Laboratories and gas suppliers run nitrogen, argon, air and water through plain stainless tube, and hold vacuum in the same lines. Filters and valves in these lines have to come out often, and there is seldom room to spring the pipework apart. They need a straight tube connector with an O-ring face seal at one end, so that a component can be lifted out sideways.

The other end must grip and seal the plain tube, cut square and deburred on site. Fitters have ordinary open spanners, and may not weld, flare or thread the tube. The joint must come apart and go together again. The rubber ring must be a standard size that users can replace by hand.

The connector works indoors and often hangs on the tube alone. A leak costs far more than the fitting, so this is a middle-priced product in which sealing comes before saving. About 5,000 a year are needed.

It must fit these neighbours:

- Tube: stainless, 12.7 mm outside diameter, up to 0.1 mm over size, hardness up to 90 HRB.
- Face joint: flat gland 19.5 mm across with a 10.3 mm bore, drawn on by a 7/8-14 UNF nut (ASME B1.1) that reaches up to 14 mm past the gland face.

| Target | Limit |
|---|---|
| Working pressure, room temperature | 180 bar |
| Bursting pressure | at least 4 times working |
| Vacuum | 0.00001 mbar, after baking at 130 °C |
| Gas temperature | -15 to 180 °C |
| Water temperature | up to 90 °C |
| Water flow | 12 l/min at no more than 3 m/s |
| Axial gap needed at each face joint to slide a component out | 1 mm at most |
| Length, before tightening on a tube | 55 mm at most |
| Width over everything | 35 mm at most |
| Mass | 120 g at most |

---

**What the joint has to carry**

I rate the connector at 200 bar, a little above the 180 asked, and check bursting at 800 bar. At 200 bar the pressure pushes the tube out with 20 N/mm² × 127 mm² = 2.5 kN. At 800 bar that is 10 kN. The tube end must hold this without a weld or a flare. At the face joint the pressure acts on up to 241 mm², out to the groove's outer wall, and parts the faces with 4.8 kN, or 19 kN at 800 bar. The 7/8-14 nut must clamp harder than that, and its torque has still to be worked out.

Tightening is the other large load. I assume 55 N m on the tube nut. With a 19.05 mm thread and a friction factor of 0.15, the thrust is 55 / (0.15 × 0.01905) = 19 kN. Both figures are estimates until a joint has been made up.

**One body, not a union and a stub**

A tube union with a separate face-seal stub would use simple pieces. But each tube end needs 22.9 mm from the nut's outer end to the tube stop. Two of them plus a 14.8 mm seal end make 60.6 mm, over the 55 mm limit, with one more joint to leak. A single body carries both ends and brings the fitting to 46 mm, or 46.6 mm over the free O-ring.

**Two ferrules share sealing and gripping**

A single ferrule would save a piece. It would have to be hard enough to bite a 90 HRB tube, yet soft enough to seal on the body without marking it. I split the work:

- The front ferrule is 316. Its taper is 16° to the axis and the body's cone is 20°, so the nose edge touches first, on a narrow ring 13.4 mm across. With ±0.25° on each, the difference stays at 3.5° or more.
- The back ferrule is 17-4PH aged to 42 HRC, about 410 HV, roughly twice the hardest tube. A 45° recess in the front ferrule steers its nose into the tube.

Carburised 316 would resist corrosion better, but it needs a special treatment, while 17-4PH hardens right through in a plain ageing furnace. The back ferrule sits outside the seal and stays dry.

The back ferrule's wall is 0.83 mm thick, thin enough to close on the tube. Its section is 35.4 mm², so 19 kN gives about 540 MPa against a yield near 1,100 MPa.

**Travel of the tube nut**

Tightening is 1 1/4 turns from finger tight. The 3/4-20 UNEF thread makes that 1.25 × 1.27 = 1.59 mm. The nut starts 5.1 mm from the body hexagon and ends 3.5 mm from it, so it does not bottom in that travel and a gauge can check the gap. The front ferrule's rear face starts 1.37 mm from the back ferrule's flange. I estimate that 0.5 mm of this closes.

The nut's drive shoulder slopes by 15°, so it pushes the back ferrule inwards as well as forwards. The ferrule's 17.6 mm flange sits in a 17.8 mm chamber and can sag by only 0.1 mm, or 0.14 mm at the limits of size. With a 0.3 mm lead-in at its bore, the tube finds its way through.

**Steel that stands the spanner**

The thread relief behind the tube thread is 17.3 mm across, over a 12.85 mm socket. The 55 N m twists it to 78 MPa in shear, equivalent to 135 MPa in tension. In the nut, the hexagon less the thread leaves 143 mm², or 133 MPa under 19 kN. The nut's shoulder sees about 106 MPa in shear where the ferrule's contact ends, equivalent to about 184 MPa. The ferrules also wedge the body's thin mouth open, and that stress must be calculated before release. Annealed 316 yields at about 205 MPa, which leaves almost nothing. I specify strain-hardened 316 bar with a yield of 450 MPa or more for body, nut and front ferrule.

The nut is 22.225 mm (7/8 in) across flats. The next inch size down, 13/16 in, would leave only 0.8 mm of wall over the thread.

The body hexagon is 27 mm, which also suits a 1 1/16 in spanner. A 32 mm hexagon would give more grip, but it measures 37 mm over corners and adds 18 g. Both break the limits.

**Fitting a ring between bore and thread**

The gland is flat, so the groove belongs in this body. The flow needs a bore of at least 9.2 mm. I take 10.3 mm, which matches the gland and leaves no step. The face ends at 19.8 mm, just below the thread root. That leaves 4.74 mm of radius: a 0.44 mm inner lip, a 3.15 mm groove and a 1.15 mm outer land.

The ring is AS568-111, 10.77 × 2.62 mm, stretched 4 % over the lip so that it stays put when the joint is open. A 1.78 mm cord would leave a thicker lip, but its ±0.08 mm moulding tolerance is 4.5 % of the cord, against 3.1 % here. The groove is 2.0 mm deep. When metal meets metal the squeeze is about 23 %, whatever the torque, and the ring fills 80 % of the groove.

The lip stands 0.15 mm below the face, so pressure reaches both its sides. If it sealed against the gland, 800 bar inside it would give about 980 MPa in a free ring of that thickness.

The rubber is FKM, good from -20 to 200 °C. Nitrile does not last at 180 °C.

**Turned from bar at 5,000 a year**

This volume does not pay for forging dies, so all four metal pieces are turned from bar.

- **Body:** the seal end and groove are turned on round bar, the flats milled because no 27 mm hexagon bar is stocked, then the tube end turned. Face and groove share one chucking, as do cone, socket and thread. Both threads need reliefs. Tool marks run round the axis, never across a seal. The body is then electropolished.
- **Nut:** sawn from hexagon bar and turned from both ends. It is silver plated inside, since 316 galls on 316.
- **Front ferrule:** turned in one chucking with a flat land at the nose instead of a knife edge, then electropolished.
- **Back ferrule:** turned in one chucking, aged and passivated. Neither ferrule is tumbled, which would knock the working edges.

The O-ring is bought.

**Putting it together**

The front ferrule goes nose first into the body cone, then the back ferrule nose first into the front one. The nut is run up finger tight, which shuts both in undeformed. The ring is pressed into its groove last.

**Check against the brief**

| Target | Verdict |
|---|---|
| Tube 12.7 mm, up to 0.1 over | Met: socket and ferrule bores 12.85 mm, at least 12.83 mm at their limit |
| Gland and 7/8-14 nut | Met: the 19.5 mm gland covers the 17.5 mm groove, and the 14.8 mm from face to hexagon clears the nut's 14 mm |
| No welding or flaring; ordinary spanners | Met: 27 mm and 7/8 in flats |
| Remaking | To be tested |
| Standard ring, changed by hand | Met: AS568-111 |
| 180 bar working | To be tested on made-up joints |
| Burst at 4 times | Not shown: groove wall to be worked out, then tested |
| Vacuum and bake | To be tested with helium |
| -15 to 180 °C gas, 90 °C water | Ring material suits; hot and cold sealing to be tested |
| 12 l/min at 3 m/s | Met: 2.4 m/s |
| 1 mm axial gap at each face joint | Met: only the ring stands proud, by 0.6 mm, or 0.7 mm with the thickest cord |
| 55 mm length | Met: 46.6 mm |
| 35 mm width | Met: 31.2 mm |
| 120 g | Met: 107 g, so only 1 N hangs on the tube |
| Middle price | Not costed: quotes for the pieces are needed |

At 800 bar the tube-end relief sees 277 MPa of hoop stress, equivalent to 309 MPa in tension, below the 450 MPa yield. The outer groove wall is the doubtful place. As a free ring it would see about 650 MPa. That is over the yield. The groove floor supports it, but by how much must be worked out before release, then proved by a burst test. If the wall is still too weak, it must be thickened, with a thinner ring in a narrower, shallower groove. The grip on the tube also needs pull tests.

There are some other weak spots. The 3.15 mm wide face groove needs a small tool, whose life must be tried on the first lot. The 0.44 mm lip can be damaged by a metal pick, so the ring comes out with a plastic one. High-pressure gas must be vented slowly to spare the rubber. Beaded glands with metal gaskets share the 7/8-14 thread, will screw on and will not seal, and gas escaping at 180 bar can injure a fitter or suffocate people in a closed room. The brief fixes the thread, so a printed sheet, which isn't in the model yet, has to be packed with every connector. It is to tell the fitter to check that the gland is flat, with no bead, then to leak-test the joint at low pressure before full pressure is let in. It is also to ask for slow venting and the plastic pick. For a new joint on the tube it is to say: push the tube home, then turn the nut 1 1/4 turns from finger tight, as a tube gripped too little can blow out. A fitter can still ignore the sheet, so the risk stays open. The body needs a lasting "flat gland only" mark and the fitter a gap gauge, and the buyer must be asked whether these lines have beaded glands.

design.py (build123d, millimetres) builds the pieces and their assembly, and ends with product, the parts list, where each made piece names the folder of its shop programs. Its other words: bodies: what moves as one, the first standing still; joins: how the copies of a body hold; joints: a tree, each at 0 in the pose drawn; stops: copies that meet at the end of a range; order: each copy with the way it comes from, and how far; show: about six seconds of the product at work; stands: false if it is held, hung or bolted down; mounted: what a wall, door or bench holds; comes_out: pulls right out; part_of: the larger machine; seat: steadied by a rider; yearly: how many are made in a year; spec: the ratings, loads, sizes and flows of such a product; tolerances: datums, sizes and fits that matter, by piece.

FILE: design.py
"""Straight connector: 1/2 in twin-ferrule tube end to 1/2 in male O-ring face seal."""
from math import cos, radians, tan
from build123d import *

# Tube: 1/2 in instrument tube
TUBE_D = 12.7
SOCKET_D = TUBE_D + 0.15            # socket and ferrule bores, for tube up to 0.13 over size
SOCKET_DEPTH = 12.7

# Body, face seal end: 7/8-14 UNF (ASME B1.1) takes the nut of a 1/2 in O-ring face seal
SEAL_THREAD_D, SEAL_PITCH = 22.225, 1.814
SEAL_END_L = 14.8
SEAL_NECK_D, SEAL_NECK_L = 19.9, 3.5
FACE_D = 19.8
BORE_D = 25.4 * 13 / 32
GROOVE_OD, GROOVE_ID = 17.5, 11.2
GROOVE_DEPTH = 2                    # with the faces met, the ring is squeezed 23 % and fills 80 %
GROOVE_R = 0.2                      # corners of the floor
LIP_DROP = 0.15                     # lets the pressure reach both sides of the thin lip
GROOVE_EDGE = 0.1                   # broken edges of groove and lip
RING_ID, RING_CORD = 10.77, 2.62    # AS568-111, held by its stretch over the lip

# Body, hexagon
BODY_AF, BODY_HEX_L = 27, 8.6       # flats milled, as no 27 hexagon bar is stocked
BODY_FACE_D, BODY_BEVEL = 26.8, 20
NECK_R = 0.5

# Body, tube end: 3/4-20 UNEF (ASME B1.1)
NUT_THREAD_D, NUT_PITCH = 19.05, 1.27
TUBE_END_L = 12.4
TUBE_NECK_D, TUBE_NECK_L = 17.3, 2.5    # thread relief
CONE_D, CONE_ANGLE = 15.2, 20       # its mouth, and its angle to the axis

# Nut
NUT_AF, NUT_L = 22.225, 17.5
NUT_FACE_D, NUT_BEVEL = 22, 30
COLLAR_D, COLLAR_L, COLLAR_EDGE = 21.7, 3.1, 0.4
NUT_MOUTH_D = 19.6
NUT_THREAD_L = 10.5
CHAMBER_D = 17.8                    # the thread's core, round the ferrules
NUT_HOLE_D = TUBE_D + 0.25
NUT_WALL = 2.8                      # behind the drive shoulder
DRIVE_ANGLE = 15                    # slope of the drive shoulder
NUT_GAP = 5.1                       # to the body hexagon, finger tight; 1 1/4 turns take 1.59 of it
NUT_CLOCK = 7

# Ferrules
NOSE_D = 13.4                       # both noses
FRONT_D = 17
FRONT_L, FRONT_TAPER = 6.9, 16      # flatter than the cone, so that the nose seals first
RECESS_D = 15                       # at 45 degrees, steers the back ferrule into the tube
BACK_NOSE_ANGLE = 40
BACK_WALL_D, BACK_R = 14.5, 0.5     # thin enough to close on the tube, and its root
BACK_FLANGE_D = CHAMBER_D - 0.2     # centred by the nut, so that the tube finds the bore
BACK_FLANGE_L = 1.6                 # at the bore
BACK_EDGE = 0.3                     # chamfers of the rim, and the tube's lead-in


def run(large_d, small_d, angle=45):
    """Length of a cone between two diameters, at an angle to the axis."""
    return (large_d - small_d) / 2 / tan(radians(angle))


def corners(across_flats):
    return across_flats / cos(radians(30))


# Places along the axis, from the seal face. Finger tight, cone, ferrules and nut shoulder touch.
BODY_L = SEAL_END_L + BODY_HEX_L + TUBE_END_L
NUT_Z = -(SEAL_END_L + BODY_HEX_L + NUT_GAP)
FRONT_Z = -BODY_L + run(CONE_D, NOSE_D, CONE_ANGLE)
BACK_Z = FRONT_Z - FRONT_L + run(RECESS_D, NOSE_D)
BACK_L = BACK_Z - (NUT_Z - NUT_L + NUT_WALL)
FLANGE_Z = BACK_FLANGE_L - BACK_L   # from the back ferrule's nose
RING_Z = RING_CORD / 2 - GROOVE_DEPTH
AXIS_HEIGHT = BODY_AF / 2


# Turned outlines: (diameter, z) pairs, with z = 0 at the end from which they start.
def threaded_end(tip_d, thread_d, neck_d, neck_l, length):
    neck = neck_l - length
    return [(tip_d, 0), (thread_d, -run(thread_d, tip_d)), (thread_d, neck + run(thread_d, neck_d)),
            (neck_d, neck), (neck_d, -length)]


def bevel(face_d, z, across_flats, angle):
    """The cone that takes the corners off a hexagon, run out past them."""
    clear_d = corners(across_flats) + 0.6
    return [(face_d, z), (clear_d, z - run(clear_d, face_d, 90 - angle))]


def drive_face(d):
    """How far the nut's shoulder and the back ferrule's heel have risen at a diameter."""
    return run(d, SOCKET_D, 90 - DRIVE_ANGLE)


SEAL_END = threaded_end(FACE_D, SEAL_THREAD_D, SEAL_NECK_D, SEAL_NECK_L, SEAL_END_L)
TUBE_END = threaded_end(TUBE_NECK_D, NUT_THREAD_D, TUBE_NECK_D, TUBE_NECK_L, TUBE_END_L)
SOCKET = [(CONE_D, 0), (SOCKET_D, -run(CONE_D, SOCKET_D, CONE_ANGLE)), (SOCKET_D, -SOCKET_DEPTH)]
NUT_FRONT = bevel(NUT_FACE_D, 0, NUT_AF, NUT_BEVEL)
COLLAR = [(COLLAR_D - 2 * COLLAR_EDGE, 0), (COLLAR_D, -COLLAR_EDGE), *bevel(COLLAR_D, -COLLAR_L, NUT_AF, NUT_BEVEL)]
SHOULDER = [(d, NUT_WALL - NUT_L + drive_face(d)) for d in (CHAMBER_D, NUT_HOLE_D)]
FRONT_OUTSIDE = [(NOSE_D, 0), (FRONT_D, -run(FRONT_D, NOSE_D, FRONT_TAPER)), (FRONT_D, -FRONT_L)]
FRONT_RECESS = [(RECESS_D, -FRONT_L), (SOCKET_D, run(RECESS_D, SOCKET_D) - FRONT_L)]
BACK_OUTSIDE = [(NOSE_D, 0), (BACK_WALL_D, -run(BACK_WALL_D, NOSE_D, BACK_NOSE_ANGLE)),
                (BACK_WALL_D, FLANGE_Z), (BACK_FLANGE_D - 2 * BACK_EDGE, FLANGE_Z), (BACK_FLANGE_D, FLANGE_Z - BACK_EDGE)]
HEEL = [(d, drive_face(d) - BACK_L) for d in (BACK_FLANGE_D - 2 * BACK_EDGE, SOCKET_D + 2 * BACK_EDGE)]
BACK_REAR = [(BACK_FLANGE_D, HEEL[0][1] + BACK_EDGE), *HEEL, (SOCKET_D, HEEL[1][1] + BACK_EDGE)]


def section(*points):
    """Half section through the axis."""
    Polygon(*[(d / 2, z) for d, z in points], align=None)


def outside_of(outline):
    """Half section of what the lathe takes off round an outline."""
    section(*outline, (outline[-1][0], 0))


def far_end(length):
    """Sketch plane for outlines that start from a piece's other end."""
    return Plane((0, 0, -length), x_dir=(1, 0, 0), z_dir=(0, 1, 0))


def make_body():
    with BuildPart() as body:
        with BuildSketch():
            RegularPolygon(BODY_AF / 2, 6, major_radius=False, rotation=30)
        extrude(amount=-BODY_L)
        for plane, end in ((Plane.XZ, SEAL_END), (far_end(BODY_L), TUBE_END)):
            neck_d, shoulder = end[-1]
            with BuildSketch(plane) as turned:      # thread, neck and bevel
                outside_of(end + bevel(BODY_FACE_D, shoulder, BODY_AF, BODY_BEVEL))
                fillet(turned.vertices().sort_by_distance((neck_d / 2, shoulder))[0], NECK_R)
            revolve(axis=Axis.Z, mode=Mode.SUBTRACT)
        Hole(BORE_D / 2)
        with BuildSketch(far_end(BODY_L)):          # cone and tube socket
            section((0, 0), *SOCKET, (0, -SOCKET_DEPTH))
        revolve(axis=Axis.Z, mode=Mode.SUBTRACT)
        with BuildSketch():                         # O-ring groove
            Circle(GROOVE_OD / 2)
            Circle(GROOVE_ID / 2, mode=Mode.SUBTRACT)
        extrude(amount=-GROOVE_DEPTH, mode=Mode.SUBTRACT)
        fillet(body.edges(Select.LAST).group_by(Axis.Z)[0], GROOVE_R)
        with BuildSketch():                         # the lip stands just below the face
            Circle(GROOVE_ID / 2)
        extrude(amount=-LIP_DROP, mode=Mode.SUBTRACT)
        rims = body.edges().filter_by(GeomType.CIRCLE).filter_by_position(Axis.Z, -2 * LIP_DROP, LIP_DROP)
        chamfer(rims.sort_by(SortBy.RADIUS)[:3], GROOVE_EDGE)
    return body.part


def make_nut():
    with BuildPart() as nut:
        with BuildSketch():
            RegularPolygon(NUT_AF / 2, 6, major_radius=False)
        extrude(amount=-NUT_L)
        for plane, end in ((Plane.XZ, NUT_FRONT), (far_end(NUT_L), COLLAR)):
            with BuildSketch(plane):
                outside_of(end)
            revolve(axis=Axis.Z, mode=Mode.SUBTRACT)
        with BuildSketch(Plane.XZ):                 # thread, ferrule chamber, drive shoulder and tube hole
            section((0, 0), (NUT_MOUTH_D, 0), (NUT_THREAD_D, -run(NUT_MOUTH_D, NUT_THREAD_D)),
                    (NUT_THREAD_D, -NUT_THREAD_L), (CHAMBER_D, -NUT_THREAD_L), *SHOULDER,
                    (NUT_HOLE_D, -NUT_L), (0, -NUT_L))
        revolve(axis=Axis.Z, mode=Mode.SUBTRACT)
        chamfer(nut.edges().group_by(Axis.Z)[0].sort_by(SortBy.RADIUS)[0], COLLAR_EDGE)
    return nut.part


def make_front_ferrule():
    with BuildPart() as ferrule:
        with BuildSketch(Plane.XZ):
            section((SOCKET_D, 0), *FRONT_OUTSIDE, *FRONT_RECESS)
        revolve(axis=Axis.Z)
    return ferrule.part


def make_back_ferrule():
    with BuildPart() as ferrule:
        with BuildSketch(Plane.XZ) as half:
            section((SOCKET_D, 0), *BACK_OUTSIDE, *BACK_REAR)
            fillet(half.vertices().sort_by_distance((BACK_WALL_D / 2, FLANGE_Z))[0], BACK_R)
        revolve(axis=Axis.Z)
    return ferrule.part


def make_o_ring():
    with BuildPart() as ring:
        # Stretched on the lip; the cord, which thins by 0.04, is left at its free size
        Torus((GROOVE_ID + RING_CORD) / 2 - 0.05, RING_CORD / 2)
    return ring.part


if __name__ == "__main__":
    lying = Location((0, 0, AXIS_HEIGHT), (0, 90, 0))
    assembly = Compound(children=[
        lying * make_body(),  # Body-1
        lying * Location((0, 0, FRONT_Z)) * make_front_ferrule(),  # Front ferrule-1
        lying * Location((0, 0, BACK_Z)) * make_back_ferrule(),  # Back ferrule-1
        lying * Location((0, 0, NUT_Z), (0, 0, NUT_CLOCK)) * make_nut(),  # Nut-1
        lying * Location((0, 0, RING_Z)) * make_o_ring(),  # O-ring-1
    ])

STEEL = "stainless steel 316"                       # strain-hardened bar, yield 450 MPa or more
# The back ferrule is aged to twice the tube's hardness, so that it bites. It stays dry, behind the seal.
HARD_STEEL, HRC = "stainless steel 17-4PH", 42
BAR = 200                                           # working pressure at room temperature
NUT_OFF = -360 * (NUT_Z + BODY_L) / NUT_PITCH       # degrees until the nut leaves its thread
# Limits of the cones, plus or minus, and their run-out to the bore. They hold the finger-tight gap within 0.35.
SEAL_CONE = {"d within": 0.02, "angle within": 0.25, "run-out": 0.02, "ra": 0.4}
GRIP_CONE = {"d within": 0.02, "angle within": 0.5, "run-out": 0.03, "ra": 0.8}
DRIVE_CONE = {"angle": 90 - DRIVE_ANGLE, "place": 0.05, "angle within": 0.5, "run-out": 0.05, "ra": 1.6}
product = {
    "name": "O-ring face seal tube connector, 1/2 in",
    "yearly": 5000,
    "pieces": {
        "Body": {"folder": "body", "material": STEEL, "finish": "stainless steel", "threads": [
            {"male": True, "d": SEAL_THREAD_D, "pitch": SEAL_PITCH, "from": [0, 0, 0], "to": [0, 0, SEAL_NECK_L - SEAL_END_L]},
            {"male": True, "d": NUT_THREAD_D, "pitch": NUT_PITCH, "from": [0, 0, -BODY_L], "to": [0, 0, TUBE_END_L - TUBE_NECK_L - BODY_L]}]},
        "Nut": {"folder": "nut", "material": STEEL, "finish": "stainless steel", "inside": "silver", "threads": [
            {"male": False, "d": NUT_THREAD_D, "pitch": NUT_PITCH, "from": [0, 0, 0], "to": [0, 0, -NUT_THREAD_L]}]},
        "Front ferrule": {"folder": "front_ferrule", "material": STEEL, "finish": "stainless steel"},
        "Back ferrule": {"folder": "back_ferrule", "material": HARD_STEEL, "finish": "stainless steel"},
        "O-ring": {"bought": f"ORING {RING_ID}x{RING_CORD}", "material": "rubber FKM", "finish": "#4a3538 rubber",
                   "compound": "brown FKM, 75 Shore A, ASTM D2000 M2HK710"},
    },
    # The ferrules lie loose, shut in by the nut, and move on only when it is pulled up
    "bodies": {"body": ["Body-1", "Front ferrule-1", "Back ferrule-1", "O-ring-1"], "nut": ["Nut-1"]},
    "joins": [["O-ring-1", "Body-1", "press"]],     # stretched over the lip by hand
    # Range and stop end finger tight. A spanner turns 450 degrees more, which swages the ferrules on a tube
    "joints": [{"name": "nut", "type": "screw", "on": "body", "moves": "nut", "at": [NUT_Z, 0, AXIS_HEIGHT],
                "axis": [1, 0, 0], "pitch": NUT_PITCH, "range": [NUT_OFF, 0], "comes_out": True}],
    "stops": [{"joint": "nut", "at": 0, "between": ["Nut-1", "Back ferrule-1"]}],
    "order": [{"put": ["Body-1"]},
              {"put": ["Front ferrule-1"], "from": [-1, 0, 0], "travel": 10},
              {"put": ["Back ferrule-1"], "from": [-1, 0, 0], "travel": 10},
              {"put": ["Nut-1"], "from": [-1, 0, 0], "travel": 20},
              {"put": ["O-ring-1"], "from": [1, 0, 0], "travel": 10}],
    "show": [{"move": {"nut": -1440}, "seconds": 3}, {"move": {"nut": 0}, "seconds": 3}],
    "stands": False, "mounted": ["Body-1"], "part_of": "instrument gas line",     # the pipework carries it
    "tolerances": {
        "Body": {"general": "ISO 2768-fH", "datums": [[0, FACE_D / 2 - 0.5, 0], [0, 0, -SEAL_END_L / 2]], "features": [
            {"at": [0, (GROOVE_OD + GROOVE_ID) / 4, -GROOVE_DEPTH], "place": 0.025, "ra": 0.4},
            {"at": [0, 0, -GROOVE_DEPTH / 2], "d": GROOVE_OD, "size": "H10", "ra": 1.6},
            {"at": [0, 0, -GROOVE_DEPTH / 2], "d": GROOVE_ID, "size": "h10", "position": 0.1, "ra": 1.6},
            {"at": [0, (CONE_D + TUBE_NECK_D) / 4, -BODY_L], "place": 0.05},
            {"at": [0, 0, SOCKET_DEPTH / 2 - BODY_L], "d": SOCKET_D, "size": "JS9", "ra": 0.8}],
            "across flats": "h11", "cones": {"seat": {"d": CONE_D, "angle": CONE_ANGLE, **SEAL_CONE}}},
        "Nut": {"general": "ISO 2768-fH", "features": [{"at": [0, 0, -NUT_THREAD_L - 1], "d": CHAMBER_D, "size": "JS10"}],
                "cones": {"shoulder": DRIVE_CONE}},
        "Front ferrule": {"general": "ISO 2768-fH", "features": [
            {"at": [0, 0, -FRONT_L / 2], "d": SOCKET_D, "size": "JS9", "ra": 0.4},
            {"at": [0, (RECESS_D + FRONT_D) / 4, -FRONT_L], "place": 0.05}],
            "cones": {"taper": {"d": NOSE_D, "angle": FRONT_TAPER, **SEAL_CONE}, "recess": {"d": RECESS_D, "angle": 45, **GRIP_CONE}}},
        "Back ferrule": {"general": "ISO 2768-fH", "features": [
            {"at": [0, 0, -BACK_L / 2], "d": SOCKET_D, "size": "JS9", "ra": 0.8},
            {"at": [0, 0, FLANGE_Z - 1.5 * BACK_EDGE], "d": BACK_FLANGE_D, "size": "js10"}],
            "cones": {"nose": {"d": NOSE_D, "angle": BACK_NOSE_ANGLE, **GRIP_CONE}, "heel": DRIVE_CONE}},
    },
    "spec": {
        # The seal end takes a flat gland, 19.5 across with a bore of 10.3, in a 7/8-14 nut at most 14 deep to that gland.
        # It does not take the beaded gland and metal gasket that share this thread.
        "mates": [["Body-1", "O-ring face seal 1/2 male, 7/8-14 UNF", [0, 0, AXIS_HEIGHT], [1, 0, 0]],
                  ["Nut-1", "twin-ferrule port 12.7", [NUT_Z - NUT_L, 0, AXIS_HEIGHT], [-1, 0, 0]]],
        "bar": BAR, "loads": [{"in": "Body-1", "bar": BAR}],
        # The gases take the whole range. Water stays under 100 C, and gas is vented slowly, as with any FKM ring.
        "vacuum": ["Body-1"], "mbar": 1e-6, "bake_c": 150, "range_c": [-20, 200], "celsius": [-20, 200],
        "wetted": ["Body-1", "Front ferrule-1", "O-ring-1"], "meets": ["N2", "Ar", "air", "water"],
        # From the tube's mouth to the seal face; tube and mating gland, which close the seals, are the user's.
        "flows": [{"of": "nitrogen", "bar": BAR, "in": [1 - BODY_L, 0, AXIS_HEIGHT], "out": [-1, 0, AXIS_HEIGHT], "bore": 10}],
        "size": [NUT_L - NUT_Z + RING_CORD - GROOVE_DEPTH, corners(BODY_AF), BODY_AF], "grams": 107,
    },
}
